Fabrication and heavy machine shops keep asking us for a powered flat-deck cart on rails, to take heavy goods from one bay to the next where their cranes can't hand over. I'd like our own, rated for 10 t. We'd build about 60 a year, each with one rail length of track. The buyers' own fitters will look after it, so wear parts should be ones they can order anywhere.

The deck has to be at least 3.2 x 1.8 m and no more than 750 mm above the rail. Keep the cart within 4.2 m long, 2.3 m wide and 4 t, so a bay crane can lift it. Goods stand on at least 500 x 500 mm, or on four feet of 200 x 200, with their centre of mass within 200 mm of the deck's middle. Someone walks alongside, so 15 to 25 m/min loaded, on track level to 0.5%. It must stop within 250 mm if the power fails or someone hits an emergency stop, and there has to be one at each end. A dead cart must still be movable. It works two shifts with no time for charging, in a dry hall full of grinding dust. Nothing may trail over the floor, and live metal that people can touch stays below 50 V AC or 120 V DC. Mains is available at one end of the track.

The track is 24 kg/m light rail to GB/T 11264, 12.5 m long, 1435 mm between the heads. It lies in a shallow open trench, 140 mm from concrete to rail top, with 350 mm of free floor behind each rail end. I want 7.5 m of usable travel and something solid at both ends. We cut, bend, weld, machine and paint in house, and have foundries, forges, moulders, extruders, gear cutters and electrical suppliers nearby. Our machine tools take pieces up to a metre long, and the lathe 300 mm across.

The designer's answer:

**What the wheels and the drive must carry**

I allow 3.2 t for the cart, so 13.2 t rolls. The worst wheel carries a quarter of the cart, 7.8 kN, plus its share of a load standing 200 mm off both ways: 24.5 x (1 + 400/1486 + 400/2600) = 34.9 kN. Together that is 42.7 kN.

At 1.5% rolling resistance and 0.5% slope, travel takes 129.5 kN x 0.02 = 2.6 kN.

**Getting power to it without a cable or a charger**

A battery would lose time to charging in two-shift work. A cable reel lays its cable on the floor. A conductor in a floor slot would fill with grinding dust.

The rails are already there, so each becomes one pole at 36 V AC. A floor transformer feeds them; it is bought in its own cabinet and isn't part of this design. At 24 V, the brushes would carry half as much current again for the same power.

The price is insulation. Each rail lies in 3 mm HDPE sleeves under plastic clips, and a polypropylene pad stands between its end and the steel stop. The rail's bare end would clear the stop's steel base by only 3 mm, which metal dust can bridge, so an HDPE cap covers each end. Each wheel rim is clamped between phenolic laminate washers, on a laminate sleeve, with its screws in laminate bushes. The sleeve sees 42,700 / (130 x 35.6) = 9 MPa. Two sprung brushes rub on every rim.

**A girder over each rail**

A single beam beside each wheel would be twisted by the wheel load. I use two box girders on the rail lines, with their webs 97 mm either side of the wheel's middle. Each web stands directly over a bearing housing.

The webs are 12 mm S355 and 552 mm deep between the wheels. With 62 kN at mid-span, the moment is 62 x 2.6 / 4 = 40 kN m, and the two webs alone see 33 MPa. The room between deck and rail sets their depth, not stress.

Six 250 mm channels join the girders. If one took all 10 t on a 500 mm footprint at its middle, it would see 25.3 kN m / 242 cm³ = 104 MPa.

The deck is 3600 x 2000 x 12 mm S355. Ribs leave about 315 mm clear. A foot with 24.5 kN gives about 175 MPa in a plate strip held at both edges, before the plate around it helps.

**Wheels, shafts and a frame too long to machine**

The rail's flat top is 51 - 2 x 13 = 25 mm wide. A 300 mm wheel then sees 42,700 / (300 x 25) = 5.7 N/mm²; a 200 mm wheel would see 8.5. The rims are hardened 42CrMo4.

Each wheel has its own shaft between two 22215 spherical roller bearings, 193 mm apart. The moment at the 80 mm seat is 21.4 kN x 96.5 mm = 2.1 kN m, or about 47 MPa with the keyway taken off. On the left driven shaft the reducer hangs inward of the bearings. Its weight and reaction, up to 7.3 kN, add 7.3 x 186 mm / 2 = 0.7 kN m, which makes just over 60 MPa.

A one-piece driven axle would be over 1.7 m long, and our lathe takes 1 m. So the axle is three shafts. The centre one floats in two gear couplings and carries torque only, so weld error does not bend it.

The frame won't go on our mill either. The housing seats are milled first and then welded in. Shims make all four wheels bear on a flat track, and jack screws at each housing square the wheels before the M20 bolts are tightened. The stiff frame can't follow a twisted track, where one wheel would carry more than the 42.7 kN above, so the rails must be levelled with care. How much twist they may keep has to be worked out from the frame's stiffness before release.

**One motor, both front wheels**

Driving one side only would put 4.1 kN at 743 mm off centre and push the flanges into the rails. One motor therefore drives both front wheels through the cross shaft.

A 1.6 kW DC motor at 1500 rpm gives 10.2 N m. A bought shaft-mounted reducer of 70.7:1, at 85% efficiency, makes that 612 N m at the axle, 4.1 kN at the rail and 20 m/min. At its rating, a 1.1 kW motor would leave only 0.2 kN to accelerate with.

The spring-applied brake holds 16 N m. Back through the reducer that can reach 16 x 70.7 / 0.85 = 1330 N m, against a rating of 1400. A brake's torque can stray by more than that 5%, so the reducer's maker must confirm what it takes in an emergency stop, or a larger one must go in. The couplings are rated 1900 N m. The torque arm, 222 mm from the axle, takes 6 kN through rubber bushes.

A handle in the right skirt lifts the brake while it is held, and rings in the skirts take a tow chain or crane hooks.

**Stopping at the rail's end**

A limit switch trips 317 mm before contact. Behind it stands an anchored steel stop with a 0.9 kJ buffer on each rail. The loaded cart brings 0.73 kJ, plus what the motor and its rotor add; the pair takes 1.8 kJ. The share that an off-centre load puts on one buffer is still to be calculated. The plate that sweeps the rail ahead of each wheel is also what meets the buffer.

**How the pieces are made**

- **Frame, deck and stops:** laser-cut plate and sawn sections, welded. This suits 60 carts a year without tooling. Tabs locate the plates inside the girders, and the closing web is welded to them from outside.
- **Rims and bearing housings:** sand-cast, then machined and ground where they fit.
- **Shafts, hubs, covers and spacers:** turned. The shafts' seats are ground.
- **Laminate:** milled or turned, as a charred edge would conduct.
- **Rail caps:** HDPE, 240 a year from a moulder nearby.
- **Cabinet:** 2 mm DC01 sheet, cut and bent.

Bearings, seals, reducer, motor, brake, couplings, collectors, buffers, lashing rings and all switchgear are bought, so the buyer's fitters can replace them.

**Cables**

A 25 mm² cable joins the two collectors on each side through a tube in the closed girder, and a feeder runs on to the cabinet in the front opening. Cables from the far end come through a tube in the cross beams. Motor leads are clipped under the first beam and enter the cabinet from below.

**Assembly and service**

The girders are built lying on their inner webs. The frame is welded upside down on its deck, turned over for its lashing rings, and painted. The wheel sets, with reducer and motor on the left one, bolt in from below, then centre shaft, collectors, guards and cabinet.

Arches in the skirts open the collectors, rim screws and outer bearings. The inner bearings are greased through nipples in the skirts.

**Check against the brief**

- **10 t payload:** not met yet by the deck; to be tested. Girders at 33 MPa of 355 and beams at 104 of 235 carry it by calculation. The shafts turn, so keyway and press fit can triple their 60 MPa to 180; quenched and tempered, their steel endures about 300. The deck bay over the cabinet has one rib and up to 386 mm clear, where a foot gives about 225 MPa in the same plate strip. S235 would yield at 235, so the deck is S355, for a margin of 355 / 225 = 1.6. A load 200 mm off both ways more than uses that up, with 24.5 x (1 + 200/447) x (1 + 200/1545) = 40 kN on that foot, or 367 MPa. Feet closer together can take still more. So the deck needs closer ribs, worked out for the worst foot, and the payload test must put at least 40 kN there.
- **Deck:** met, 3.6 x 2.0 m against 3.2 x 1.8, and 660 mm above the rail against 750. The lashing rings stand 26 mm higher, outside the middle 3.2 m.
- **Outside size:** met, 3.71 m over the buffers; 2.0 m wide, and 2.02 m with the release handle pulled. The limits are 4.2 and 2.3 m.
- **Mass under 4 t:** 3.2 t is an estimate; to be weighed. The crane needs a spreader beam, as the deck overhangs the lifting rings by 24 mm.
- **Speed:** 20 m/min by calculation; to be tested loaded at the far end of the rails.
- **Stop in 250 mm:** about 0.11 m loaded and downhill, plus the brake's lag; to be tested. When the rails go dead, the capacitors could keep it driving a moment longer, so a voltage relay ahead of the bridge trips the emergency stop within 0.1 s, or 33 mm. The empty cart's driven wheels may slide.
- **Stop button at each end:** both are there, each on a panel on its end plate's outer face. On the cabinet's side, the front one would have 33 mm between its head and the opening's edge, which leaves no room to strike it. Reach with gloves is to be tested.
- **Dead cart movable:** met by release and towing, with 2.6 kN for the loaded cart plus the drive's drag, but someone must hold the handle.
- **No charging, nothing trailing:** met. A pendant on 3 m of cable could reach the floor when it is let go, so this one works by radio, on exchangeable cells.
- **Grinding dust:** missed. The wheel bearings are sealed and greased, and the rail ends are capped, but the cabinet has open vents. It must be sealed; the seals round its doors and hinge pins, and its heat without vents, have to be worked out. The stop buttons' contacts stand bare behind their panels, and metal dust that bridges both contacts of a button would defeat it, so each panel must get a closed, sealed box behind it. Metal dust can also settle on the wheels' insulation, which is to be tested. The motor's fan blows hall air past the brake, whose 0.2 mm gap steel dust can clog, so it needs a dust ring.
- **Below 50 V AC or 120 V DC:** met, 36 V AC on the rails and about 51 V DC in the cabinet, or 40 and 56 with the mains a tenth high. Local rules for bare conductors may ask for less and must be checked.
- **Rail and gauge:** met, 24 kg/m, 12.5 m long, 1435 mm between the heads.
- **Trench:** met, 122 of 140 mm, leaving 18 mm for grout.
- **Floor behind the rails:** met, 300 of 350 mm.
- **Travel:** met, 9.17 m between buffers and 8.54 m between limit trips, against 7.5 m.
- **Solid ends:** to be tested. Two buffers at full force give nearly 0.5 g, at which an unlashed load can slide. That takes 0.5 x 98 = 49 kN to hold, so four lashing rings of 50 kN are welded to the deck over the girders' outer webs. Two of them hold each way, with straps up to 45° off the track: 2 x 50 x 0.71 = 71 kN, which leaves room for a load off centre. Goods that can slide must be lashed.
- **Wear parts:** met for brushes, bearings, seals and brake, which are bought types; missed for the rims, which only we make. Would buyers accept a drawing for their own machine shops?

Service of the drive stays open: the deck has no hatch, so reducer oil, motor brushes and the brake's gap need a pit or trestles. We must ask the buyers whether they have these; if not, the deck needs a hatch. Sensing a person in the cart's way is missed; that rests on the operator and the alarms. A safety laser scanner at each end must stop the cart. Its place behind the buffers, and how it ignores the end stops, have to be worked out; its range follows from the stopping test, and its window will need wiping. Whether dust in the air trips it is to be tested in such a hall.

**Still missing: scanners, dust protection and deck ribs**

The model that follows has neither the scanners, nor the sealed cabinet, nor the boxes behind the stop buttons' panels, nor the deck's closer ribs, nor the brake's dust ring. All five hold up its release. The rims stay a miss until the buyers have answered.

design.py (build123d, millimetres) builds the pieces and their assembly, and ends with product, the parts list, where each made piece names the folder of its shop programs. Its other words: bodies: what moves as one, the first standing still; joins: how the copies of a body hold; joints: a tree, each at 0 in the pose drawn; holds_by: the pair that keeps a setting, or hand, or load; lifts_off: kept on by its weight, or free to be pulled out; stops: copies that meet at the end of a range; couples: gears, screws, belts and cables; cables: drawn only; order: each copy with the way it comes from, and how far; show: about six seconds of the product at work; stands: false if it is held, hung or bolted down; mounted: what a wall, door or bench holds; carries: the load of its use; yearly: how many are made in a year; spec: the ratings, loads, sizes and flows of such a product; drives: what moves each axis; tools: tool points with their payload; unit: two parts of one bought reducer or screw. Part 1 of 4:

FILE: design.py
"""Rail-fed 10 t transfer cart on one rail length of its track. x across the track, y along it, z up from the trench floor."""

import math

from build123d import *


# ---- Track
GAUGE = 1435  # between the inner faces of the rail heads
RAIL_H, RAIL_HEAD, RAIL_FOOT, RAIL_WEB = 107, 51, 92, 11  # light rail 24 kg/m, GB/T 11264
RAIL_TOE, RAIL_HEEL, RAIL_NECK, RAIL_CHIN = 8, 19, 76, 83  # heights on its section
RAIL_CORNER = 13
RAIL_X = (GAUGE + RAIL_HEAD) / 2
RAIL_START, RAIL_L = -3750, 12500
SLEEVE_T, SLEEVE_H, SLEEVE_KNEE = 3, 66, 28  # insulating sleeve
SLEEVE_BARE = 80  # at each end a cap takes the sleeve's place, and leaves the web free for the feed bolt
RAIL_CAP_T = 1.5  # its end wall, in the gap before the rail pad
SLEEVES = 3  # lengths to a rail
SLEEVE_L = (RAIL_L - 2 * SLEEVE_BARE) / SLEEVES
SOLE_L, SOLE_W, SOLE_T = 380, 75, 12
SOLE_FIRST, SOLE_PITCH, SOLE_COUNT = -3125, 750, 16
SOLE_PAIR = -2675  # one more plate makes a close pair
SOLE_END = 150  # the last clips stand this far from each end of a rail, on the end stop's base
STUD_X, STUD_L = 90, 65
STUD_COLLAR = (21, 6)  # of its weld, ISO 13918
CLIP_IN, CLIP_OUT, CLIP_W, CLIP_H = 34, 130, 55, 30  # from the rail's middle
CLIP_HEEL, CLIP_RELIEF, CLIP_SLOT, CLIP_SHIFT = 15, 2, 18, 3  # its underside, and the slot that sets the gauge
CLIP_WASHER, CLIP_WASHER_T = 45, 4
FEED_AT, FEED_Z = 35, 45  # feed bolt in the rail's web
RAIL_Z = SOLE_T + SLEEVE_T
RAIL_TOP = RAIL_Z + RAIL_H
TREAD_Z = RAIL_TOP - 0.04  # tread and rail flatten by this much under the rated load

# ---- End stops, anchored in the floor behind each rail; they pass under the end plates
BUMPER_W, BUMPER_T, BASE_L = 150, 20, 300  # the base reaches this far behind the rail
GUSSET_L, GUSSET_H, GUSSET_NOSE = 220, 140, 15
ANCHOR_X, ANCHOR_EDGE, ANCHOR_HOLE, ANCHOR_L = 115, 45, 22, 40
CUSHION_D, CUSHION_L, CUSHION_UP, CUSHION_STUD, CUSHION_HOLE = 80, 100, 55, 40, 13.5  # their buffers, over the rail's top
RAIL_PAD_W, RAIL_PAD_T, RAIL_PAD_LOW, RAIL_PAD_GAP = 140, 10, 20, 3  # an insulating pad keeps the rail from creeping
RAIL_PAD_SCREWS, RAIL_PAD_HOLE = (55, 75), 9
VANE_H, VANE_W, VANE_T, VANE_L = 150, 50, 6, 500  # the channel that a limit switch senses
VANE_AHEAD, VANE_IN = 330, 160  # before the rail's end, and inward of the rail
BUMPER_AT = RAIL_PAD_GAP + RAIL_PAD_T  # from the rail's end
CUSHION_Z = RAIL_TOP + CUSHION_UP

# ---- Wheels, along their axis from the wheel's middle, outward positive
WHEEL_D, WHEEL_W = 300, 110
FLANGE_D, FLANGE_T, FLANGE_LEAN, FLANGE_ROOT = 340, 26, 10, 5  # the flanges leave 11 of side play in all
RIM_RECESS, RIM_BORE, RIM_WEB, RIM_EDGE = 250, 140, 36, 2
RIM_PCD, RIM_SCREWS = 200, 6  # a key reaches the screws past the housing
HUB_D, HUB_L, HUB_FLANGE_D, HUB_FLANGE_T = 130, 84, 226, 20
RING_T, RING_HOLE = 16, 13.5  # clamp ring
LINER_D, LINER_T, BUSH_D, BUSH_BORE = 238, 4, 20, 12.5  # insulating washers and bushes
SLIP = 0.05  # clearance of a located slip fit, off the shaft
LEAD = 1  # lead-in chamfer
AXLE_Y = 1300
AXLE_Z = TREAD_Z + WHEEL_D / 2

# ---- Bearings and their housings
BEARING_D, BEARING_W = 130, 31  # spherical roller bearing 22215
BEARING_SEAT = BEARING_D + 0.04  # G7: the standing outer ring slides in
SEAL_D, SEAL_W, SEAL_SEAT = 110, 12, 14  # lip seal DIN 3760; its lip faces the wheel, so that spent grease gets out and dirt stays out
SEAL_LEAD = (2.5, 6)  # depth and length of the cone that leads its lip onto collar and spacer
LIP_GRIP, CASE_GRIP = 0.4, 0.15  # a seal's lip and its rubber case press by this much a side
HOUSING_AT, HOUSING_W, HOUSING_D, HOUSING_H = 67, 60, 180, 110
FOOT_L, FOOT_T, FOOT_BLEND = 300, 32, 8
FOOT_BOLT, FOOT_HOLE, FOOT_SPOT, FOOT_SPOT_D = 120, 25, 2, 45  # the holes let a housing shift 2.5 each way
FOOT_STOCK, DRAFT = 4, 1.5  # of the casting
COVER_T, COVER_CAVITY, COVER_PLAY, NIPPLE_R = 14, 116, 0.3, 52
COVER_PCD, COVER_HOLE, COVER_THREAD, COVER_DRILL = 154, 11, 20, 26
BEARING_AT = HOUSING_AT + SEAL_SEAT
SPIGOT_L = HOUSING_W - SEAL_SEAT - BEARING_W - COVER_PLAY

# ---- Shafts and couplings
SEAT_D, SEAT_PRESS = 80, 0.06  # the wheel's seat, H7/s6
JOURNAL_D, JOURNAL_PRESS = 75, 0.02  # the bearings' seats, m6
COLLAR_D, BODY_D = 90, 65
STUB_D, STUB_PRESS = 50, 0.05  # the couplings' seats, H7/s6
QUILL_D, QUILL_PLAY = 55, 0.02  # the reducer's seat
LAND_D, LAND_END = 70, 150  # where a driven shaft passes its cover
LAND_SEAL_D, LAND_SEAL_W, LAND_LIP = 90, 10, 74
CENTRE_DEEP = 6  # 60 degree centre holes
JOURNAL_RING = (72, 2.65, 2.5, 7)  # DIN 471 for 75: groove, its width, the ring's thickness and width
QUILL_RING = (52, 2.15, 2, 5.4)  # DIN 471 for 55
WHEEL_KEY = (22, 14, 70, 9, 5.4)  # DIN 6885: width, height, length, depth in shaft and in hub
STUB_KEY = (14, 9, 63, 5.5, 3.8)
QUILL_KEY = (16, 10, 140, 6, 4.3)
COUPLING_X, COUPLING_L, COUPLING_D, COUPLING_T, COUPLING_HUB = 275, 75, 152, 19, 80  # two gear couplings let the centre shaft float
COUPLING_PCD, COUPLING_BOLTS, COUPLING_SINK = 122, 6, (17.5, 10.5)
CROWN_D, CROWN_AT, CROWN_W, CROWN_HUB = 84, 22, 14, 68  # their crowned teeth, 42 of module 2, as a pitch cylinder
BARREL_D, BARREL_L, BARREL_LIP = 100, 56, 8
SHAFT_FLOAT, SHAFT_GAP = 3, 2  # the centre shaft and the wheels' shafts end this far short of the flanges
SPACER_BORE, SPACER_W = JOURNAL_D + 2 * SLIP, BEARING_AT - HUB_L / 2
CLIP_AT = BEARING_AT + BEARING_W
SHAFT_END = CLIP_AT + 9
STUB_SHOULDER = RAIL_X - COUPLING_X - COUPLING_L
STUB_END = RAIL_X - COUPLING_X - SHAFT_GAP
STUB_KEY_AT = (STUB_SHOULDER + STUB_END) / 2
CENTRE_END = COUPLING_X - SHAFT_FLOAT
CENTRE_SHOULDER, CENTRE_KEY_AT = CENTRE_END - COUPLING_L, CENTRE_END - COUPLING_L / 2

# ---- Reducer, motor and brake
STAGES = ((3, 24, 56, -66, 60), (2, 16, 80, -2, 40), (1.5, 16, 97, 42, 25))  # from the axle: module, pinion, wheel, start and width of the teeth
REDUCER_X, REDUCER_TILT, QUILL_L, QUILL_OUT = -460, 15, 200, 70  # it hangs on the left wheel's shaft
CASE_R, CASE_WALL = 100, 10
CASE_IN, CASE_SIDE, CASE_BOSS, BELL_END = 70, 82, 96, 150  # from the case's middle
COUNTER_D, COUNTER_BEARING, QUILL_BEARING = 40, (80, 18), (110, 20)  # ball bearings 6208 and 6014
LUG_AT, LUG_D, LUG_T = (270, 148), 56, 30
MOTOR_FLANGE, MOTOR_FLANGE_T, MOTOR_PCD, MOTOR_SPIGOT = 250, 16, 215, 180  # IEC 60072 flange FF215
MOTOR_D, MOTOR_L = 180, 320
MOTOR_SHAFT, MOTOR_SHAFT_L, MOTOR_JOURNAL = 28, 60, 30
BOX_AT, BOX_SIZE, BOX_ENTRY, BOX_PITCH = 140, (100, 60, 100), 120, 50  # the motor's terminal box
BRAKE_LEAD, BRAKE_LEAD_END = 26, 78.5  # where the leads of the brake's coil end
FAN_AT, FAN_D, FAN_L, COWL_LAP, COWL_END = 378, 160, 28, 20, 415
COWL_SLOT = 11  # too narrow for a finger
LEVER_AT, LEVER_L, LEVER_D, LEVER_SWING = 35, 145, 10, 8  # the brake's hand release
YOKE_R, YOKE_T, YOKE_W, YOKE_PIN = 68, 4, 12, 6
PULL_D, PULL_L, PULL_ROD, PULL_OUT, PULL_HOLE = 16, 30, 8, 32, 16.5  # its handle in the right skirt
ROPE_D, ROPE_HOLE = 3, 25
ARM_L, ARM_W, ARM_T = 140, 80, 20  # torque arm
RUBBER_D, RUBBER_W, RUBBER_TUBE, RUBBER_L, RUBBER_PRESS = 50, 40, 30, 48, 0.1  # its bushes, in steel sleeves
BRACKET_TOP, BRACKET_TIP, BRACKET_T = 240, 80, 20
SHAFTS = [sum(m * (pinion + wheel) / 2 for m, pinion, wheel, *_ in STAGES[:k]) for k in range(4)]  # from the axle
RATIO = math.prod(wheel / pinion for _, pinion, wheel, *_ in STAGES)
MOTOR_WATTS, MOTOR_RPM, EFFICIENCY = 1600, 1500, 0.85
TILT = math.radians(REDUCER_TILT)
QUILL_AT = RAIL_X + REDUCER_X  # inward of the wheel's middle
QUILL_FROM, QUILL_TO = QUILL_AT - QUILL_L / 2, QUILL_AT + QUILL_L / 2
ROPE_AT = (SHAFTS[3] * math.cos(TILT) + LEVER_L - AXLE_Y, SHAFTS[3] * math.sin(TILT))  # y, and height from the axles
PULL_STROKE = round(LEVER_L * math.sin(math.radians(LEVER_SWING)))

# ---- Body; "down" is measured from the top of the deck
DECK_L, DECK_W, DECK_T, DECK_H, DECK_LIP = 3600, 2000, 12, 660, 5
END_T, END_TOP, END_LOW, END_DOWN = 10, 1994, 1930, 550  # the end plates narrow downward
OPENING_W, OPENING_H, OPENING_DOWN = 900, 300, 95
PORT_X, PORT_W = -20, 36  # the small square port under the deck's edge
BUFFER_X, BUFFER_DOWN = 725, 220
BUFFER_D, BUFFER_L, BUFFER_EDGE = 100, 60, 6
PAD_W, PAD_T = 110, 20  # tapped pad behind each buffer
LASH_Y, LASH_R, LASH_BAR, LASH_SADDLE = 1690, 35, 16, (50, 32, 26)  # lashing rings, over the outer webs and outside the middle 3.2 m of the deck
NAME_X, NAME_DOWN, NAME_W, NAME_H = -540, 288, 135, 125
NAME_T, NAME_EDGE, RIVET_HOLE = 1, 7, 3.1
DECK_TOP = TREAD_Z + DECK_H
UNDER = DECK_TOP - DECK_T
INNER = DECK_L / 2 - DECK_LIP - END_T  # inner face of the end plates

# ---- Frame, heights from the axles
TOP = DECK_H - DECK_T - WHEEL_D / 2
WEB_T, GIRDER_LOW, GIRDER_W, GIRDER_T = 12, -70, 240, 16
WEB_X = HOUSING_AT + HOUSING_W / 2  # each web stands over a housing
SEAT_L, SEAT_W, SEAT_T, SEAT_RECESS, SEAT_PLAY = 360, 70, 45, 20, 6
JACK_L = 45  # a jack screw at each end of a housing sets its wheel square, and then is its stop
SHIM_T, SHIM_PLAY = 1, 2  # shims are chosen at assembly, so that all four wheels bear
NOTCH_Y, NOTCH_END, NOTCH_R, SCALLOP_D = 1034, 1566, 30, 50  # the girders are notched for the wheels
NOTCH_Z = HOUSING_H + SHIM_T + SEAT_T - SEAT_RECESS
BULKHEAD_Y, BULKHEAD_T, DIAPHRAGM_T, SNIPE = 1042, 16, 10, 20  # the bulkheads stand proud of the webs
TABS_Z, TAB_L, TAB_SHORT, TAB_PLAY = (20, 200, 420), 60, 4, 0.5  # tabs end short in their slots, which are welded full from outside
HIGH_TABS = [z for z in TABS_Z if z > NOTCH_Z]
SWEEP_T, SWEEP_GAP = 20, 15  # a plate ahead of each wheel sweeps the rail, and meets the end stop's buffer
SWEEP_FACE = NOTCH_END + SWEEP_T / 2
SKIRT_LOW = DECK_TOP - END_DOWN - AXLE_Z
LIMIT_Y, LIMIT_D, LIMIT_L, LIMIT_GAP, LIMIT_HOLE = 1650, 30, 80, 8, 30.5  # limit switches, over their vanes
LIMIT_ARM_W, LIMIT_ARM_T, LIMIT_NUT = 60, 8, (36, 5)
GREASE_Y, GREASE_Z, GREASE_HOLE = 1538, 40, 14.5  # lines from the inner bearings end in the skirts
ELBOW_H, ELBOW_L, UNION_D, UNION_L, UNION_TAIL = 14, 20, 14, 16, 26
BEAM_H, BEAM_W, BEAM_T = 250, 80, 9  # channel
BEAM_PITCH, BEAMS = 515, 6
BEAM_Y = [INNER - (BEAMS - k) * BEAM_PITCH for k in range(BEAMS)]
BEAM_L = 2 * (RAIL_X - WEB_X) - WEB_T
RIBS_X, RIB_H, RIB_T, END_RIB_H = (-320, 0, 320), 100, 10, 80
SKIRT_X, SKIRT_T = 952, 8
ARCH_Y, ARCH_Z, ARCH_R = (1000, 1510), 130, 50
LIFT_Y, LIFT_Z, LIFT_HOLE, LIFT_D, LIFT_T = 1020, 340, 60, 140, 16
CONDUIT_D, CONDUIT_WALL, CONDUIT_HOLE = 20, 1.5, 20.5
CONDUIT_Z, CONDUIT_OUT, CONDUIT_GRIP = 200, 15, 0.4
SIGNAL_OUT = 250  # the signal conduit reaches on toward the rear panel
CONDUIT_SAG = (CONDUIT_HOLE - CONDUIT_D) / 2  # each conduit lies on the bottom of its holes
BAR_L, BAR_W, BAR_T, FEEDER_X = 1200, 30, 8, 560  # the cable bar, and where the collectors' cables cross it
GROMMET_Y, GROMMET_HOLE, GROMMET_BORE = 1110, 25, 12
GUARD_Y, GUARD_BOLT, GUARD_HOLE = 950, 50, 17.5  # derailment guards
GUARD_W, GUARD_T, GUARD_R = 170, 10, 16
GUARD_BACK, GUARD_FRONT, GUARD_H, GUARD_FORK, GUARD_PRONG = 30, 76, 105, 100, 40
HANGER_W, HANGER_T, HANGER_BOLT = 56, 8, 32
PANEL_W, PANEL_H, PANEL_T, PANEL_DOWN = 200, 120, 2, 200  # the panel at the far end
PANEL_WINDOW, PANEL_SCREWS, PANEL_PITCH = (150, 70), (176, 96), 76
STOP_PANEL, STOP_WINDOW, STOP_SCREWS, STOP_DOWN = 100, 64, 82, 150  # the front stop button's panel, over the nameplate
OVERHANG = SWEEP_FACE + CUSHION_L - BUMPER_AT
TRAVEL = (RAIL_START + OVERHANG, RAIL_START + RAIL_L - OVERHANG)  # between the end stops' buffers

# ---- Current collectors
BOARD_IN, BOARD_OUT, BOARD_H, BOARD_T = 40, 85, 70, 20  # inward and outward of the rail's middle
BOARD_HOLES, BOARD_HOLE = [(64, -18), (64, 18)], 11  # both bolts lie outward, where a spanner reaches them through the arch
HOLDER_HOLE, HOLDER_SINK_D, BOARD_SINK = 6.6, 13, 12
BRUSH_W, BRUSH_H, BRUSH_L, BRUSH_X = 16, 32, 40, 10.5
HOLDER_W, HOLDER_H, HOLDER_BACK, HOLDER_GAP = 44, 42, 14, 6
HOLDER_STUD, HOLDER_STUD_H = 22, 20
TREAD_AT = AXLE_Y - BULKHEAD_Y - BOARD_T - WHEEL_D / 2  # from the board to the tread

# ---- Cabinet: x to the right of its middle, y up, depth behind its face
CAB_X, CAB_DOWN, CAB_W, CAB_H, CAB_BEHIND = -60, 102, 636, 280, 1
CAB_DEEP, SHEET, BEND_R = 260, 2, 2
EAR_W, EAR_BOLT, EAR_HOLE, EAR_DEPTHS = 34, 20, 9, (25, 235)  # flanges that hang it up
DOOR_W, DOOR_H, DOOR_GAP = 294, 232, 2
DOOR_T, DOOR_LIP = 22, 14
PIN_D, PIN_HOLE, PIN_IN, PIN_DEEP = 6, 6.3, 12, 13  # hinge pins
PIN_HEAD, PIN_HEAD_T, PIN_OUT, PIN_PASS = 10, 2, 4.5, 7  # they pass loosely through floor and roof
KNUCKLE_T, KNUCKLE_EDGE, WASHER_T, DOOR_FLOAT = 3, 11, 1.6, 1  # a knuckle close above and below each door bears its pin
POST_W, POST_T = 30, 5
LAMP_X, LAMP_Y = (-229, -179), 61
DEVICE_HOLE = 22.3  # IEC 60947-5-1 mounting hole
LOCK_X, LOCK_Y, LOCK_W, LOCK_L = 45, 19, 22, 86
LOCK_D, LOCK_FLAT, LOCK_CAM, CAM_PLAY = 19, 16, 48, 0.6
STOP_DEEP, STOP_Y = 60, 4  # where the front stop button's cable enters the left wall
TRAY_W, TRAY_H = 182, 110
TRAY_DEEP, TRAY_BACK = 130, 45
PENDANT_AT, PENDANT_SIZE = (80, 36), (26, 50, 150)  # in the tray, from its left and front
ALARM_AT, ALARM_D, ALARM_H = (136, 66), 56, 160
ALARM_HOLE, SOCKET_HOLE = 8.5, 24  # a socket reaches the cabinet's bolt through the tray's floor
POCKET_W, POCKET_L, POCKET_H, POCKET_LIP = 34, 62, 30, 8  # the pendant's pocket is open in front, but for the tray's edge
VENT, VENTS, VENT_PITCH, VENT_DEEP = (60, 5), 8, 20, 195
AERIAL_Y, AERIAL_HOLE, AERIAL_L, AERIAL_STUD = 105, 6.4, 110, 10  # the radio's aerial, over the left wall's vents
GLAND_HOLE, GLAND_DEEP = 16.2, 95  # M16 glands in the floor
GLAND_X = {"rear buzzer": -255, "rear stop": -210, "brake": -165, "left feeder": -120, "right feeder": -35, "rear limit": 125, "front limit": 170, "A1": 218, "A2": 266}
SIDE_GLANDS, SIDE_GLAND_Y = (100,), -105
CAB_FACE = -INNER + CAB_BEHIND
CAB_Z = DECK_TOP - CAB_DOWN - CAB_H / 2
DOOR_X = (DOOR_W + DOOR_GAP) / 2
POST_DEEP = DOOR_T + SHEET + POST_T
PIN_X = DOOR_X + DOOR_W / 2 - PIN_IN
DOOR_SWING = round(2 * math.degrees(math.atan((PIN_IN + DOOR_GAP) / PIN_DEEP)), 1)  # until its face meets the frame
HANGER_L = BEAM_Y[0] + INNER

# ---- Switchgear in the cabinet
PLATE_W, PLATE_H, PLATE_T, PLATE_X = 270, 226, 5, 156
PLATE_SCREWS, STANDOFF_D, STANDOFF_L = (250, 206), 7.1, 10
PLATE_DEEP = CAB_DEEP - STANDOFF_L - PLATE_T
DIN_L, DIN_Y, DIN_SCREW, DIN_H = 240, 50, 110, 7.5  # top-hat rail EN 60715, 35 wide
ON_RAIL = {  # x on the control plate, width, height, depth
    "Converter": (-80, 40, 90, 85), "Terminal block": (-30, 48, 60, 45), "Safety relay": (12, 23, 90, 85), "Brake relay": (38, 16, 80, 62), "Breaker": (76, 54, 80, 66),
    "Voltage relay": (111.5, 16, 80, 62)}
ON_PLATE = {  # place on their plate, and how far above and below it their two screws lie
    "Radio receiver": ((-41, -58), 42), "Capacitor": ((-102, 57), 42), "Main contactor": ((-106, -53), 42), "Controller": ((-22, -53), 52), "Reversing contactor": ((86, -53), 42)}
POWER_PLATE = [name for name in ON_PLATE if name != "Radio receiver"]
CAPACITOR, CANS, CAN_PITCH, CAN_POLE = (64, 143), 4, 68, 14
BUS_W, BUS_T, BUS_HOLE = 15, 3, 5.5
BRIDGE, BRIDGE_AT, BRIDGE_PLAY = (54, 80, 37), (ON_RAIL["Breaker"][0], -58), 3  # it reaches in through the back and the control plate
SINK, SINK_BASE, SINK_SCREWS, FIN_T, FIN_PITCH = (300, 240, 50), 10, (252, 200), 2.5, 12  # its heat sink stands outside, on the back
CONTACTOR, REVERSER, CONTROLLER, RECEIVER = (48, 66, 75), (96, 66, 75), (110, 90, 55), (148, 70, 45)
FOOT_W, FOOT_H, POST_H = 24, 4, 10  # their feet and terminal posts

UP = (Align.CENTER, Align.CENTER, Align.MIN)
CUT = Mode.SUBTRACT
SIDES = (-1, 1)


def rod(d, z0, z1, mode=Mode.ADD):
    """A round bar along z, in the part that is being built."""
    with Locations((0, 0, min(z0, z1))):
        Cylinder(d / 2, abs(z1 - z0), align=UP, mode=mode)


def block(w, h, z0, z1, mode=Mode.ADD):
    """A rectangular bar along z, in the part that is being built."""
    with Locations((0, 0, min(z0, z1))):
        Box(w, h, abs(z1 - z0), align=UP, mode=mode)


def outline(points, plane=Plane.XY):
    """A sketch through corner points; a third number rounds that corner."""
    with BuildSketch(plane) as sketch:
        with BuildLine():
            Polyline(*[p[:2] for p in points], close=True)
        make_face()
        for x, y, r in [p for p in points if len(p) == 3]:
            fillet(sketch.vertices().sort_by_distance((x, y, 0))[0], r)
    return sketch.sketch


def half(points):
    """Half a round piece's section, as (radius, z), ready to be revolved."""
    return outline(points, Plane.XZ)


def mirrored(points):
    """The right half of an outline, completed by its left half."""
    return points + [(-p[0], *p[1:]) for p in reversed(points)]


def ring_section(bore, d, z0, z1, lead, nose=None):
    """Section of a ring with a lead-in on all four edges; nose is the depth and length of a longer one, outside at z1."""
    a, b, (deep, long) = bore / 2, d / 2, nose or (lead, lead)
    return half([(a + lead, z0), (b - lead, z0), (b, z0 + lead), (b, z1 - long), (b - deep, z1), (a + lead, z1), (a, z1 - lead), (a, z0 + lead)])


def fold(side, reach, width, height, t=SHEET, r=BEND_R, z=0):
    """A flange bent up from a base that lies on z: side is the angle it faces, reach its outer face, height its edge."""
    with BuildPart() as flange:
        with BuildSketch(Plane.XZ.rotated((0, 0, side))):
            with Locations((reach - r - t, z + r + t)):
                Circle(r + t)
                Circle(r, mode=CUT)
                Rectangle(r + t, r + t, align=(Align.MIN, Align.MAX), mode=Mode.INTERSECT)
            with Locations((reach, z + r + t)):
                Rectangle(t, height - z - r - t, align=(Align.MAX, Align.MIN))
        extrude(amount=width / 2, both=True)
    return flange.part


def keyway(key, d, z):
    """The closed keyway of a key in a shaft of diameter d, on the +x side."""
    with BuildPart() as slot:
        with BuildSketch(Plane.YZ.offset(d / 2 - key[3])):
            with Locations((0, z)):
                SlotOverall(key[2], key[0], rotation=90)
        extrude(amount=key[1])
    return slot.part


def hub_keyway(key, d, z0, z1):
    """The through keyway of a key in a bore of diameter d, on the +x side."""
    with Locations((0, 0, z0)):
        Box(d / 2 + key[4], key[0], z1 - z0, align=(Align.MIN, Align.CENTER, Align.MIN), mode=CUT)


# ================================================================ Bought: P-clip

P_CLIP_D = 10  # diameter of the cable, pipe or hose that it holds
P_CLIP_W = 12  # width of the steel band
P_CLIP_T = 0.8  # thickness of the band
P_CLIP_LINER = 1.5  # thickness of the rubber under the band
P_CLIP_BEND = 1.5  # inner radius of the upper leg's bend
P_CLIP_HOLE = 5.3  # screw hole
P_CLIP_HX = 13  # from the bundle's axis to the screw
P_CLIP_END = 19  # from the bundle's axis to the legs' end
P_CLIP_RUN = 5.3  # straight rubber on the lower leg
P_CLIP_ARC = 285  # how far the rubber goes round the loop
P_CLIP_WIDE = 14.4  # width over the rubber


def make_p_clip_band():
    r, b = P_CLIP_D / 2 + P_CLIP_LINER + P_CLIP_T / 2, P_CLIP_BEND + P_CLIP_T / 2  # to the middle of the band: the loop, the upper leg's bend
    zl, zu = r + P_CLIP_T / 2, 1.5 * P_CLIP_T + 0.2
    fall = math.asin((zl - zu - b) / (r + b))
    xb = (r + b) * math.cos(fall)
    deg = math.degrees(fall)
    with BuildPart() as band:
        with BuildLine(Plane.XZ) as path:
            Line((P_CLIP_END, P_CLIP_T / 2), (0, P_CLIP_T / 2))
            CenterArc((0, zl), r, -90, -270 - deg)
            CenterArc((xb, zu + b), b, 180 - deg, 90 + deg)
            Line((xb, zu), (P_CLIP_END, zu))
        with BuildSketch(Plane(origin=(P_CLIP_END, 0, P_CLIP_T / 2), x_dir=(0, 1, 0), z_dir=(-1, 0, 0))):
            Rectangle(P_CLIP_W, P_CLIP_T)
        sweep(path=path.line)
        with Locations((P_CLIP_HX, 0)):
            Cylinder(P_CLIP_HOLE / 2, 10, mode=Mode.SUBTRACT)
        fillet(band.edges().filter_by(Axis.Z).group_by(Axis.X)[-1], 0.4 * P_CLIP_W)  # the legs' rounded ends
    return band.part


def make_p_clip_liner():
    r = P_CLIP_D / 2 + P_CLIP_LINER  # the band's inside
    zl = r + P_CLIP_T
    with BuildPart() as liner:
        with BuildSketch(Plane.YZ) as channel:  # a channel that grips the band's edges
            with Locations((0, (P_CLIP_T + P_CLIP_LINER - 0.8) / 2)):
                Rectangle(P_CLIP_WIDE, P_CLIP_T + P_CLIP_LINER + 0.8)
            with Locations((0, P_CLIP_T / 2)):
                Rectangle(P_CLIP_W + 0.1, P_CLIP_T + 0.1, mode=Mode.SUBTRACT)
            with Locations((0, -0.5)):
                Rectangle(P_CLIP_W - 4, 1.2, mode=Mode.SUBTRACT)
        extrude(amount=P_CLIP_RUN)
        revolve(channel.sketch, axis=Axis((0, 0, zl), (0, 1, 0)), revolution_arc=P_CLIP_ARC)
        split(bisect_by=Plane.XY)  # the screw presses the lips flat on the face below
    return liner.part


# ================================================================ Bought: grease nipple

GREASE_NIPPLE_D = 8  # thread, major diameter
GREASE_NIPPLE_DEEP = 5.5  # length of the thread
GREASE_NIPPLE_AF = 9  # hexagon, across flats
GREASE_NIPPLE_BODY = 3  # height of the hexagon
GREASE_NIPPLE_ANGLE = 0  # the head's lean from the thread's axis
GREASE_NIPPLE_Z = 3  # height at which the head's axis leaves the thread's
GREASE_NIPPLE_OUT = 0  # along the head's axis to its foot
GREASE_NIPPLE_HEAD = 6.5  # diameter of the head's bead, which the coupler grips


def make_grease_nipple_nipple():
    lean = math.radians(GREASE_NIPPLE_ANGLE)
    along = (math.sin(lean), 0, math.cos(lean))
    with BuildPart() as nipple:
        Cylinder(GREASE_NIPPLE_D / 2, GREASE_NIPPLE_DEEP, align=(Align.CENTER, Align.CENTER, Align.MAX))
        chamfer(nipple.edges().group_by(Axis.Z)[0], 0.6)
        with BuildSketch():
            RegularPolygon(GREASE_NIPPLE_AF / 2, 6, major_radius=False, rotation=30)  # a flat faces +x
        extrude(amount=GREASE_NIPPLE_BODY)
        with BuildSketch(Plane(origin=(0, 0, GREASE_NIPPLE_Z), x_dir=(along[2], 0, -along[0]), z_dir=(0, -1, 0))):  # half the head
            f = GREASE_NIPPLE_OUT
            Polygon((0, 0), (3, 0), (3, f), (2.45, f + 1.4), (2.45, f + 2.8), (GREASE_NIPPLE_HEAD / 2, f + 3.8), (GREASE_NIPPLE_HEAD / 2, f + 4.9), (1.6, f + 7.5), (0, f + 7.5), align=None)
        revolve(axis=Axis((0, 0, GREASE_NIPPLE_Z), along))
        with Locations(Plane(origin=(0, 0, GREASE_NIPPLE_Z), x_dir=(along[2], 0, -along[0]), z_dir=along).offset(GREASE_NIPPLE_OUT + 7.5)):
            Cylinder(1, 1, mode=Mode.SUBTRACT)
            with Locations((0, 0, -0.9)):
                Sphere(0.9)  # the ball that closes it
        with Locations((0, 0, -GREASE_NIPPLE_DEEP)):
            Cylinder(1.25, GREASE_NIPPLE_DEEP + GREASE_NIPPLE_Z, align=(Align.CENTER, Align.CENTER, Align.MIN), mode=Mode.SUBTRACT)
    return nipple.part


# ================================================================ Bought: brake

SPRING_BRAKE_OD = 128  # coil body's diameter
SPRING_BRAKE_L = 48.4  # length from the mounting face
SPRING_BRAKE_PCD = 112  # circle of the three mounting screws
SPRING_BRAKE_HOLE = 6.4  # hole for a mounting screw
SPRING_BRAKE_SLEEVE = 10  # diameter of the spacer sleeves round the screws
SPRING_BRAKE_FLANGE = 0  # thickness of the steel flange on z = 0; 0 if the disc rubs on the machine's own face
SPRING_BRAKE_DISC = 9  # friction disc's thickness
SPRING_BRAKE_PLATE = 7  # armature plate's thickness
SPRING_BRAKE_GAP = 0.2  # air gap when braked
SPRING_BRAKE_BORE = 20  # hub's bore, H7
SPRING_BRAKE_KEY = 6  # keyway's width
SPRING_BRAKE_KH = 2.8  # keyway's depth in the hub
SPRING_BRAKE_HUB = 34  # hub's outer diameter
SPRING_BRAKE_HL = 20  # hub's length
SPRING_BRAKE_WIRE = 1.8  # lead's outer diameter
YOKE_PINS = [Location((s * YOKE_R, 0, LEVER_AT), (0, -90 * s, 0)) for s in SIDES]


def spring_brake_helper(d, low, high):
    """Upright round bars where the three screws pass."""
    with BuildPart() as bars:
        with Locations(*[(SPRING_BRAKE_PCD / 2 * math.cos(math.radians(a)), SPRING_BRAKE_PCD / 2 * math.sin(math.radians(a)), (low + high) / 2) for a in (90, 210, 330)]):
            Cylinder(d / 2, high - low)
    return bars.part


def make_spring_brake_body():
    low = SPRING_BRAKE_FLANGE + SPRING_BRAKE_DISC + SPRING_BRAKE_PLATE + SPRING_BRAKE_GAP
    with BuildPart() as body:
        with Locations((0, 0, (low + SPRING_BRAKE_L) / 2)):
            Cylinder(SPRING_BRAKE_OD / 2, SPRING_BRAKE_L - low)
        chamfer(body.edges().group_by(Axis.Z)[-1], 0.01 * SPRING_BRAKE_OD)
        with Locations((0, 0, SPRING_BRAKE_L)):
            Cylinder(SPRING_BRAKE_PCD * 0.36, 1.6, mode=Mode.SUBTRACT)  # shallow recess on the back
        add(spring_brake_helper(SPRING_BRAKE_SLEEVE, 0, low + 1))
        if SPRING_BRAKE_FLANGE:
            with Locations((0, 0, SPRING_BRAKE_FLANGE / 2)):
                Cylinder(SPRING_BRAKE_OD / 2, SPRING_BRAKE_FLANGE)
        with Locations((0, 0, SPRING_BRAKE_L / 2)):
            Cylinder(SPRING_BRAKE_HUB / 2 + 0.5, SPRING_BRAKE_L, mode=Mode.SUBTRACT)
        add(spring_brake_helper(SPRING_BRAKE_HOLE, 0, SPRING_BRAKE_L), mode=Mode.SUBTRACT)
        with Locations((0, -SPRING_BRAKE_OD / 2, low + 0.3 * (SPRING_BRAKE_L - low))):
            Box(2 * SPRING_BRAKE_WIRE + 1, 6, SPRING_BRAKE_WIRE + 1, mode=Mode.SUBTRACT)  # where the leads come out
        with Locations(*YOKE_PINS):
            rod(YOKE_PIN + 0.2, 0, 10, CUT)
    return body.part


def make_release_lever():  # tilted on its pins, it draws the armature plate back; the tie rods are left out
    reach = YOKE_R + YOKE_T
    with BuildPart() as lever:
        with BuildSketch(Plane.XY.offset(LEVER_AT)):
            Circle(reach)
            Circle(YOKE_R, mode=CUT)
            with Locations((0, -YOKE_PIN)):
                Rectangle(2 * reach, 2 * reach, align=(Align.CENTER, Align.MIN), mode=Mode.INTERSECT)
        extrude(amount=YOKE_W / 2, both=True)
        with Locations(*YOKE_PINS):
            rod(YOKE_PIN, -YOKE_T / 2, 9.9)
        with Locations(Location((0, 0, LEVER_AT), (-90, 0, 0))):
            rod(LEVER_D, YOKE_R + YOKE_T / 2, LEVER_L + LEVER_D)
        with Locations((0, LEVER_L, LEVER_AT)):
            rod(ROPE_D + 0.5, -LEVER_D, LEVER_D, CUT)
    return lever.part


def make_spring_brake_plate():
    low = SPRING_BRAKE_FLANGE + SPRING_BRAKE_DISC
    with BuildPart() as plate:
        with Locations((0, 0, low + SPRING_BRAKE_PLATE / 2)):
            Cylinder(SPRING_BRAKE_OD / 2 - 0.5, SPRING_BRAKE_PLATE)
            Cylinder(SPRING_BRAKE_HUB / 2 + 0.5, SPRING_BRAKE_PLATE, mode=Mode.SUBTRACT)
        add(spring_brake_helper(SPRING_BRAKE_SLEEVE + 0.4, low, low + SPRING_BRAKE_PLATE), mode=Mode.SUBTRACT)  # it slides on the sleeves
    return plate.part


def make_spring_brake_rotor():
    with BuildPart() as rotor:
        with Locations((0, 0, SPRING_BRAKE_FLANGE + SPRING_BRAKE_DISC / 2)):
            Cylinder((SPRING_BRAKE_PCD - SPRING_BRAKE_SLEEVE) / 2 - 1, SPRING_BRAKE_DISC)
        with Locations((0, 0, SPRING_BRAKE_FLANGE + SPRING_BRAKE_HL / 2)):
            Cylinder(SPRING_BRAKE_HUB / 2, SPRING_BRAKE_HL)
            Cylinder(SPRING_BRAKE_BORE / 2, SPRING_BRAKE_HL, mode=Mode.SUBTRACT)
            Box(SPRING_BRAKE_KEY, SPRING_BRAKE_BORE / 2 + SPRING_BRAKE_KH, SPRING_BRAKE_HL, align=(Align.CENTER, Align.MIN, Align.CENTER), mode=Mode.SUBTRACT)
    return rotor.part


def make_spring_brake_leads():
    low = SPRING_BRAKE_FLANGE + SPRING_BRAKE_DISC + SPRING_BRAKE_PLATE + SPRING_BRAKE_GAP
    with BuildPart() as leads:  # the first 15 mm of about 300
        with Locations(*[Location((x, -SPRING_BRAKE_OD / 2 - 6, low + 0.3 * (SPRING_BRAKE_L - low)), (90, 0, 0)) for x in (-0.55 * SPRING_BRAKE_WIRE, 0.55 * SPRING_BRAKE_WIRE)]):
            Cylinder(SPRING_BRAKE_WIRE / 2, 17.5)
    return leads.part


# ================================================================ Bought: cable gland

CABLE_GLAND_D = 16  # entry thread, major diameter
CABLE_GLAND_TL = 8  # length of the entry thread, from the hexagon
CABLE_GLAND_RING = 1  # sealing ring under the hexagon, squeezed
CABLE_GLAND_S = 19  # spanner size of body and dome nut
CABLE_GLAND_H = 23  # height above the panel, tightened
CABLE_GLAND_HEX = 5.5  # top of the body's hexagon above the panel
CABLE_GLAND_NECK = 16.1  # neck inside the dome nut
CABLE_GLAND_SEAL = 13.2  # outside of the seal
CABLE_GLAND_CMAX = 10  # thickest cable
CABLE_GLAND_NS = 22  # spanner size of the locknut
CABLE_GLAND_NT = 5  # thickness of the locknut
CABLE_GLAND_PANEL = 2  # panel between sealing ring and locknut, as drawn


def cable_gland_helper(s, z, h):
    with BuildPart() as hexagon:
        with Locations((0, 0, z)):
            Cylinder(0.578 * s, h, align=(Align.CENTER, Align.CENTER, Align.MIN))
        chamfer(hexagon.faces().sort_by(Axis.Z)[-1].edges(), 0.05 * s)
        with BuildSketch(Plane.XY.offset(z)):
            RegularPolygon(s / 2, 6, major_radius=False)
        extrude(amount=h, mode=Mode.INTERSECT)
    return hexagon.part


def make_cable_gland_body():
    r, top, end = CABLE_GLAND_D / 2, 0.66 * CABLE_GLAND_H, CABLE_GLAND_RING - CABLE_GLAND_TL
    with BuildPart() as body:
        add(cable_gland_helper(CABLE_GLAND_S, CABLE_GLAND_RING, CABLE_GLAND_HEX - CABLE_GLAND_RING))
        with BuildSketch(Plane.XZ):  # entry thread below, neck for the dome nut above
            Polygon((0, end), (r - 0.7, end), (r, end + 0.7), (r, CABLE_GLAND_RING + 0.5), (CABLE_GLAND_NECK / 2, CABLE_GLAND_RING + 0.5), (CABLE_GLAND_NECK / 2, top), (0, top), align=None)
        revolve(axis=Axis.Z)
        with BuildSketch(Plane.XZ):  # cable bore, and the pocket of the seal
            Polygon((0, -CABLE_GLAND_TL - 1), (CABLE_GLAND_CMAX / 2 + 0.4, -CABLE_GLAND_TL - 1), (CABLE_GLAND_CMAX / 2 + 0.4, CABLE_GLAND_HEX), (CABLE_GLAND_SEAL / 2, CABLE_GLAND_HEX), (CABLE_GLAND_SEAL / 2, top + 1), (0, top + 1), align=None)
        revolve(axis=Axis.Z, mode=Mode.SUBTRACT)
    return body.part


def make_cable_gland_seal():
    with BuildPart() as seal:
        with BuildSketch(Plane.XZ):
            Polygon((CABLE_GLAND_CMAX / 2, CABLE_GLAND_HEX), (CABLE_GLAND_SEAL / 2 - 0.05, CABLE_GLAND_HEX), (CABLE_GLAND_SEAL / 2 - 0.05, 0.7 * CABLE_GLAND_H), (CABLE_GLAND_CMAX / 2 + 0.6, 0.93 * CABLE_GLAND_H), (CABLE_GLAND_CMAX / 2, 0.93 * CABLE_GLAND_H), align=None)
        revolve(axis=Axis.Z)
        with BuildSketch():  # the sealing ring under the hexagon
            Circle(CABLE_GLAND_S / 2)
            Circle(CABLE_GLAND_D / 2 + 0.1, mode=Mode.SUBTRACT)
        extrude(amount=CABLE_GLAND_RING)
    return seal.part


def make_cable_gland_dome_nut():
    low, mouth = CABLE_GLAND_HEX + 1, CABLE_GLAND_CMAX / 2 + 0.7
    with BuildPart() as nut:
        add(cable_gland_helper(CABLE_GLAND_S, low, 0.64 * CABLE_GLAND_H - low))
        with BuildSketch(Plane.XZ):  # the rounded dome
            with BuildLine():
                Polyline((0, low), (0.48 * CABLE_GLAND_S, low), (0.48 * CABLE_GLAND_S, 0.7 * CABLE_GLAND_H))
                RadiusArc((0.48 * CABLE_GLAND_S, 0.7 * CABLE_GLAND_H), (mouth + 0.5, CABLE_GLAND_H), -0.42 * CABLE_GLAND_S)
                Polyline((mouth + 0.5, CABLE_GLAND_H), (0, CABLE_GLAND_H), (0, low))
            make_face()
        revolve(axis=Axis.Z)
        with BuildSketch(Plane.XZ):  # thread, then the cone that squeezes the seal
            Polygon((0, low - 1), (CABLE_GLAND_NECK / 2 + 0.05, low - 1), (CABLE_GLAND_NECK / 2 + 0.05, 0.67 * CABLE_GLAND_H), (CABLE_GLAND_SEAL / 2, 0.7 * CABLE_GLAND_H + 0.1), (mouth, 0.93 * CABLE_GLAND_H), (mouth, CABLE_GLAND_H + 1), (0, CABLE_GLAND_H + 1), align=None)
        revolve(axis=Axis.Z, mode=Mode.SUBTRACT)
    return nut.part


def make_cable_gland_locknut():
    with BuildPart() as nut:
        add(cable_gland_helper(CABLE_GLAND_NS, CABLE_GLAND_PANEL, CABLE_GLAND_NT), rotation=(180, 0, 0))
        Cylinder(CABLE_GLAND_D / 2 + 0.05, 4 * CABLE_GLAND_H, mode=Mode.SUBTRACT)
    return nut.part


# ================================================================ Bought: push-on cap

AXLE_CAP_AXLE = PIN_D  # axle diameter, plain round
AXLE_CAP_D = 15  # cap diameter
AXLE_CAP_H = 7  # cap height
AXLE_CAP_T = 0.3  # cap sheet
AXLE_CAP_SPRING = 0.25  # spring washer's sheet
AXLE_CAP_TEETH = 6  # teeth


def axle_cap_helper(r, h):
    """A solid dome: a short straight rim below, a ball's cap above."""
    rise = 0.65 * AXLE_CAP_H
    ball = (r * r + rise * rise) / (2 * rise)
    with BuildPart() as dome:
        with Locations((0, 0, h / 2)):
            Cylinder(r, h)
        with Locations((0, 0, h - ball)):
            Sphere(ball, mode=Mode.INTERSECT)
    return dome.part


def make_axle_cap_washer():
    edge, rise = AXLE_CAP_D / 2 - AXLE_CAP_T, 0.07 * AXLE_CAP_D
    with BuildPart() as washer:
        with Locations((0, 0, rise / 2 + AXLE_CAP_SPRING)):
            Cone(edge, AXLE_CAP_AXLE / 2, rise)  # dished, so that its teeth bite when pulled
        with Locations((0, 0, AXLE_CAP_SPRING / 2)):
            Cylinder(edge, AXLE_CAP_SPRING)
        with Locations((0, 0, rise / 2)):
            Cone(edge - 0.3, AXLE_CAP_AXLE / 2 - 0.3, rise, mode=Mode.SUBTRACT)
        Cylinder(AXLE_CAP_AXLE / 2, 4 * rise + 4, mode=Mode.SUBTRACT)
        with PolarLocations(AXLE_CAP_AXLE / 2 + AXLE_CAP_D * 0.03, AXLE_CAP_TEETH):
            Box(AXLE_CAP_D * 0.12, AXLE_CAP_AXLE * 0.1 + 0.4, 4 * rise + 4, mode=Mode.SUBTRACT)  # slots between the teeth
    return washer.part


def make_axle_cap_cap():
    with BuildPart() as cap:
        add(axle_cap_helper(AXLE_CAP_D / 2, AXLE_CAP_H))
        add(axle_cap_helper(AXLE_CAP_D / 2 - AXLE_CAP_T, AXLE_CAP_H - AXLE_CAP_T), mode=Mode.SUBTRACT)
    return cap.part


# ================================================================ Track

def make_sole_plate():
    with BuildPart() as plate:
        with BuildSketch():
            RectangleRounded(SOLE_L, SOLE_W, 6)
        extrude(amount=SOLE_T)
    return plate.part


def foot_height(x):
    """Height of the rail's foot at x from its middle."""
    return RAIL_TOE + (RAIL_HEEL - RAIL_TOE) * (RAIL_FOOT / 2 - x) / (RAIL_FOOT / 2 - RAIL_WEB / 2)


def sleeve_section():
    """It wraps the rail's foot and leans against the web under the head."""
    edge, lip, t = RAIL_FOOT / 2 + 0.3, RAIL_WEB / 2 + 1, SLEEVE_T
    inside = [(lip, SLEEVE_H), (SLEEVE_KNEE, foot_height(SLEEVE_KNEE)), (edge, foot_height(edge)), (edge, 0)]
    outside = [(edge + t, -t), (edge + t, foot_height(edge + t) + t), (SLEEVE_KNEE + t, foot_height(SLEEVE_KNEE + t) + t), (lip + t, SLEEVE_H)]
    right = outside + inside
    return mirrored(right)


def make_rail_sleeve():
    with BuildPart() as sleeve:
        extrude(outline(sleeve_section()), SLEEVE_L, dir=(0, 0, 1))
    return sleeve.part


def make_rail_cap():  # z = 0 is the rail's end; it wraps the foot and closes the end up to the head
    edge, knee, t, wrap = RAIL_FOOT / 2 + 0.3, SLEEVE_KNEE, SLEEVE_T, sleeve_section()
    outside = [(edge + t, -t), (edge + t, foot_height(edge + t) + t), (knee, foot_height(knee) + t)]
    inside = [(knee, foot_height(knee)), (edge, foot_height(edge)), (edge, 0)]
    with BuildPart() as cap:
        extrude(outline(mirrored(outside + inside)), SLEEVE_BARE, dir=(0, 0, 1))
        extrude(outline(wrap[:4] + wrap[-4:], Plane.XY.offset(-RAIL_CAP_T)), RAIL_CAP_T, dir=(0, 0, 1))
    return cap.part


ANCHOR_HOLES = [(s * ANCHOR_X, y) for y in (BUMPER_AT + BUMPER_T / 2, BASE_L - ANCHOR_EDGE) for s in SIDES]
RAIL_PAD_HOLES = [(s * RAIL_PAD_SCREWS[0], RAIL_PAD_SCREWS[1]) for s in SIDES]


def make_stop_base():  # also the rail's last sole plate; y = 0 is the rail's end
    with BuildPart() as base:
        extrude(outline(mirrored([(SOLE_L / 2, -SOLE_END - SOLE_W / 2, 10), (SOLE_L / 2, BASE_L, 10)])), SOLE_T, dir=(0, 0, 1))
        with BuildSketch():  # a window keeps the rail's bare end clear
            RectangleRounded(RAIL_PAD_W, SOLE_END - SOLE_W / 2, 10, align=(Align.CENTER, Align.MAX))
        extrude(amount=SOLE_T, mode=CUT)
        with Locations(*ANCHOR_HOLES):
            rod(ANCHOR_HOLE, 0, SOLE_T, CUT)
    return base.part


def make_stop_face():  # y = 0 is the floor
    with BuildPart() as face:
        extrude(outline(mirrored([(BUMPER_W / 2, SOLE_T), (BUMPER_W / 2, CUSHION_Z + CUSHION_D / 2, 20)])), BUMPER_T, dir=(0, 0, 1))
        with Locations((0, CUSHION_Z)):
            rod(CUSHION_HOLE, 0, BUMPER_T, CUT)
        with Locations(*RAIL_PAD_HOLES):
            rod(8, 0, BUMPER_T, CUT)
    return face.part


def make_stop_gusset():
    nose = GUSSET_NOSE
    with BuildPart() as gusset:
        extrude(outline([(nose, 0), (GUSSET_L, 0), (GUSSET_L, nose), (nose, GUSSET_H), (0, GUSSET_H), (0, nose)]), BUMPER_T, dir=(0, 0, 1))
    return gusset.part


def make_rail_pad():  # y = 0 is the floor
    with BuildPart() as pad:
        extrude(outline(mirrored([(RAIL_PAD_W / 2, RAIL_PAD_LOW, 5), (RAIL_PAD_W / 2, RAIL_TOP + 6, 5)])), RAIL_PAD_T, dir=(0, 0, 1))
        with Locations(*RAIL_PAD_HOLES):
            rod(RAIL_PAD_HOLE, 0, RAIL_PAD_T, CUT)
    return pad.part


def make_limit_vane():
    with BuildPart() as vane:
        Box(VANE_L, VANE_H, VANE_W, align=UP)
        block(VANE_L, VANE_H - 2 * VANE_T, VANE_T, VANE_W, CUT)
    return vane.part


# ================================================================ Body

def make_deck():
    with BuildPart() as deck:
        with BuildSketch():
            RectangleRounded(DECK_W, DECK_L, 3)
        extrude(amount=DECK_T)
    return deck.part


def end_plate_blank():
    """The tapered plate with its buffer holes; y = 0 is the top of the deck."""
    with BuildPart() as plate:
        extrude(outline(mirrored([(END_LOW / 2, -END_DOWN, 5), (END_TOP / 2, -DECK_T)])), END_T, dir=(0, 0, 1))
        with Locations(*[(s * BUFFER_X, -BUFFER_DOWN) for s in SIDES]):
            rod(18, 0, END_T, CUT)
    return plate.part


NAME_RIVETS = [(s * (NAME_W / 2 - NAME_EDGE), e * (NAME_H / 2 - NAME_EDGE)) for s in SIDES for e in SIDES]
PANEL_HOLES = [(s * PANEL_SCREWS[0] / 2, e * PANEL_SCREWS[1] / 2) for s in SIDES for e in SIDES]
STOP_HOLES = [(s * STOP_SCREWS / 2, e * STOP_SCREWS / 2) for s in SIDES for e in SIDES]


def make_front_plate():
    with BuildPart() as plate:
        add(end_plate_blank())
        with BuildSketch():
            with Locations((0, -OPENING_DOWN - OPENING_H / 2)):
                RectangleRounded(OPENING_W, OPENING_H, 5)
            with Locations((PORT_X, -DECK_T - PORT_W / 2)):
                Rectangle(PORT_W, PORT_W)
            with Locations((NAME_X, -STOP_DOWN)):
                RectangleRounded(STOP_WINDOW, STOP_WINDOW, 10)
        extrude(amount=END_T, mode=CUT)
        with Locations((NAME_X, -NAME_DOWN)), Locations(*NAME_RIVETS):
            rod(RIVET_HOLE, 0, END_T, CUT)
        with Locations((NAME_X, -STOP_DOWN)), Locations(*STOP_HOLES):
            rod(5, 0, END_T, CUT)
    return plate.part


def make_rear_plate():
    with BuildPart() as plate:
        add(end_plate_blank())
        with BuildSketch():
            with Locations((0, -PANEL_DOWN)):
                RectangleRounded(*PANEL_WINDOW, 10)
        extrude(amount=END_T, mode=CUT)
        with Locations((0, -PANEL_DOWN)), Locations(*PANEL_HOLES):
            rod(5, 0, END_T, CUT)
    return plate.part


def make_rear_panel():  # carries the far end's stop button and buzzer
    with BuildPart() as panel:
        with BuildSketch():
            RectangleRounded(PANEL_W, PANEL_H, 8)
            with Locations(*PANEL_HOLES):
                Circle(5.5 / 2, mode=CUT)
            with GridLocations(PANEL_PITCH, 0, 2, 1):
                Circle(DEVICE_HOLE / 2, mode=CUT)
        extrude(amount=PANEL_T)
    return panel.part

def make_front_panel():  # carries the front stop button, where a hand can strike it
    with BuildPart() as panel:
        with BuildSketch():
            RectangleRounded(STOP_PANEL, STOP_PANEL, 8)
            with Locations(*STOP_HOLES):
                Circle(5.5 / 2, mode=CUT)
            Circle(DEVICE_HOLE / 2, mode=CUT)
        extrude(amount=PANEL_T)
    return panel.part


def make_nameplate():
    with BuildPart() as plate:
        with BuildSketch():
            RectangleRounded(NAME_W, NAME_H, 4)
            with Locations(*NAME_RIVETS):
                Circle(RIVET_HOLE / 2, mode=CUT)
        extrude(amount=NAME_T)
    return plate.part


def make_buffer_pad():
    with BuildPart() as pad:
        with BuildSketch():
            RectangleRounded(PAD_W, PAD_W, 10)
        extrude(amount=PAD_T)
        rod(16, 0, PAD_T, CUT)
    return pad.part


def tab_slots(places, heights, t, through):
    """Slots for the tabs of plates of thickness t, in the plate that is being built."""
    with Locations(*[(y, z) for y in places for z in heights]):
        block(t + TAB_PLAY, TAB_L + TAB_PLAY, 0, through, CUT)


def make_skirt():  # the arches open the outer bearings, the rim screws and the collectors
    low, (a, b) = SKIRT_LOW, ARCH_Y
    with BuildPart() as skirt:
        extrude(outline(mirrored([(a, low, 10), (a, ARCH_Z, ARCH_R), (b, ARCH_Z, ARCH_R), (b, low, 10), (INNER, low), (INNER, TOP)])), SKIRT_T, dir=(0, 0, 1))
        with Locations(*[(e * LIFT_Y, LIFT_Z) for e in SIDES]):
            rod(LIFT_HOLE, 0, SKIRT_T, CUT)
        with Locations(*[(e * GREASE_Y, GREASE_Z) for e in SIDES]):
            rod(GREASE_HOLE, 0, SKIRT_T, CUT)
        tab_slots(BEAM_Y, HIGH_TABS, RIB_T, SKIRT_T)
    return skirt.part


def make_handle_skirt():  # the right skirt, which carries the brake's release handle
    with BuildPart() as skirt:
        add(make_skirt())
        with Locations(ROPE_AT):
            rod(PULL_HOLE, 0, SKIRT_T, CUT)
    return skirt.part


def make_lifting_ring():  # doubles the skirt round each hole for a crane's hook or a tow chain
    with BuildPart() as ring:
        rod(LIFT_D, 0, LIFT_T)
        rod(LIFT_HOLE, 0, LIFT_T, CUT)
    return ring.part


# ================================================================ Frame

def make_girder_web():
    low = GIRDER_LOW + GIRDER_T
    with BuildPart() as web:
        extrude(outline(mirrored([(NOTCH_Y, low), (NOTCH_Y, NOTCH_Z, NOTCH_R), (NOTCH_END, NOTCH_Z, NOTCH_R), (NOTCH_END, GIRDER_LOW), (INNER, SKIRT_LOW), (INNER, TOP)])),
                WEB_T, dir=(0, 0, 1))
        with Locations(*[(e * AXLE_Y + s * FOOT_BOLT, NOTCH_Z) for e in SIDES for s in SIDES]):
            rod(SCALLOP_D, 0, WEB_T, CUT)  # the weld stays clear of the seat's threads
        with Locations(*[(e * GROMMET_Y, CONDUIT_Z) for e in SIDES]):
            rod(GROMMET_HOLE, 0, WEB_T, CUT)
        with Locations(ROPE_AT):
            rod(ROPE_HOLE, 0, WEB_T, CUT)
        tab_slots([y + DIAPHRAGM_T / 2 for y in BEAM_Y[1:-1]], TABS_Z, DIAPHRAGM_T, WEB_T)
        tab_slots([e * (BULKHEAD_Y - BULKHEAD_T / 2) for e in SIDES], HIGH_TABS, BULKHEAD_T, WEB_T)
    return web.part


GUARD_HOLES = [(s * GUARD_BOLT, e * GUARD_Y) for e in SIDES for s in SIDES]


def make_girder_flange():
    with BuildPart() as flange:
        block(GIRDER_W, 2 * NOTCH_Y, 0, GIRDER_T)
        with Locations(*GUARD_HOLES):
            rod(16, 0, GIRDER_T, CUT)
    return flange.part


def girder_filler(t, tabs):
    """A plate that fills the box girder, with tabs into both webs, and corners snipped for the long welds."""
    w, low = WEB_X - WEB_T / 2, GIRDER_LOW + GIRDER_T
    with BuildPart() as plate:
        extrude(outline(mirrored([(w - SNIPE, low), (w, low + SNIPE), (w, TOP - SNIPE), (w - SNIPE, TOP)])), t, dir=(0, 0, 1))
        with Locations(*[(0, z) for z in tabs]):
            block(2 * (w + WEB_T - TAB_SHORT), TAB_L, 0, t)
        with Locations((0, CONDUIT_Z)):
            rod(CONDUIT_HOLE, 0, t, CUT)
    return plate.part


def make_diaphragm():
    with BuildPart() as plate:
        add(girder_filler(DIAPHRAGM_T, TABS_Z))
    return plate.part


def make_bulkhead():
    with BuildPart() as plate:
        add(girder_filler(BULKHEAD_T, HIGH_TABS))
        with Locations(*BOARD_HOLES):
            rod(10, 0, BULKHEAD_T, CUT)
    return plate.part


def make_rail_sweep():
    w = WEB_X - WEB_T / 2
    with BuildPart() as sweep_plate:
        extrude(outline(mirrored([(w, SWEEP_GAP - WHEEL_D / 2, SNIPE), (w, NOTCH_Z)])), SWEEP_T, dir=(0, 0, 1))
    return sweep_plate.part


def make_limit_arm():  # x runs from the switch to the inner web
    root, w = VANE_IN - WEB_X - WEB_T / 2, LIMIT_ARM_W / 2
    with BuildPart() as arm:
        extrude(outline([(root, -w), (root, w), (-w, w, 15), (-w, -w, 15)]), LIMIT_ARM_T, dir=(0, 0, 1))
        rod(LIMIT_HOLE, 0, LIMIT_ARM_T, CUT)
    return arm.part


def make_cross_beam():
    with BuildPart() as beam:
        Box(BEAM_L, BEAM_H, BEAM_W, align=UP)
        block(BEAM_L, BEAM_H - 2 * BEAM_T, BEAM_T, BEAM_W, CUT)
        rod(CONDUIT_HOLE, 0, BEAM_T, CUT)
    return beam.part


def make_deck_rib():
    length, cope, drop = BEAM_PITCH - BEAM_T, BEAM_W - BEAM_T + 10, BEAM_T + 10
    with BuildPart() as rib:
        extrude(outline([(0, -RIB_H), (length, -RIB_H), (length, 0), (cope, 0), (cope, -drop, 8), (0, -drop)]), RIB_T, dir=(0, 0, 1))
    return rib.part


def make_end_rib():  # carries the deck over the cabinet
    with BuildPart() as rib:
        Box(HANGER_L, END_RIB_H, RIB_T, align=(Align.MIN, Align.MAX, Align.MIN))
    return rib.part
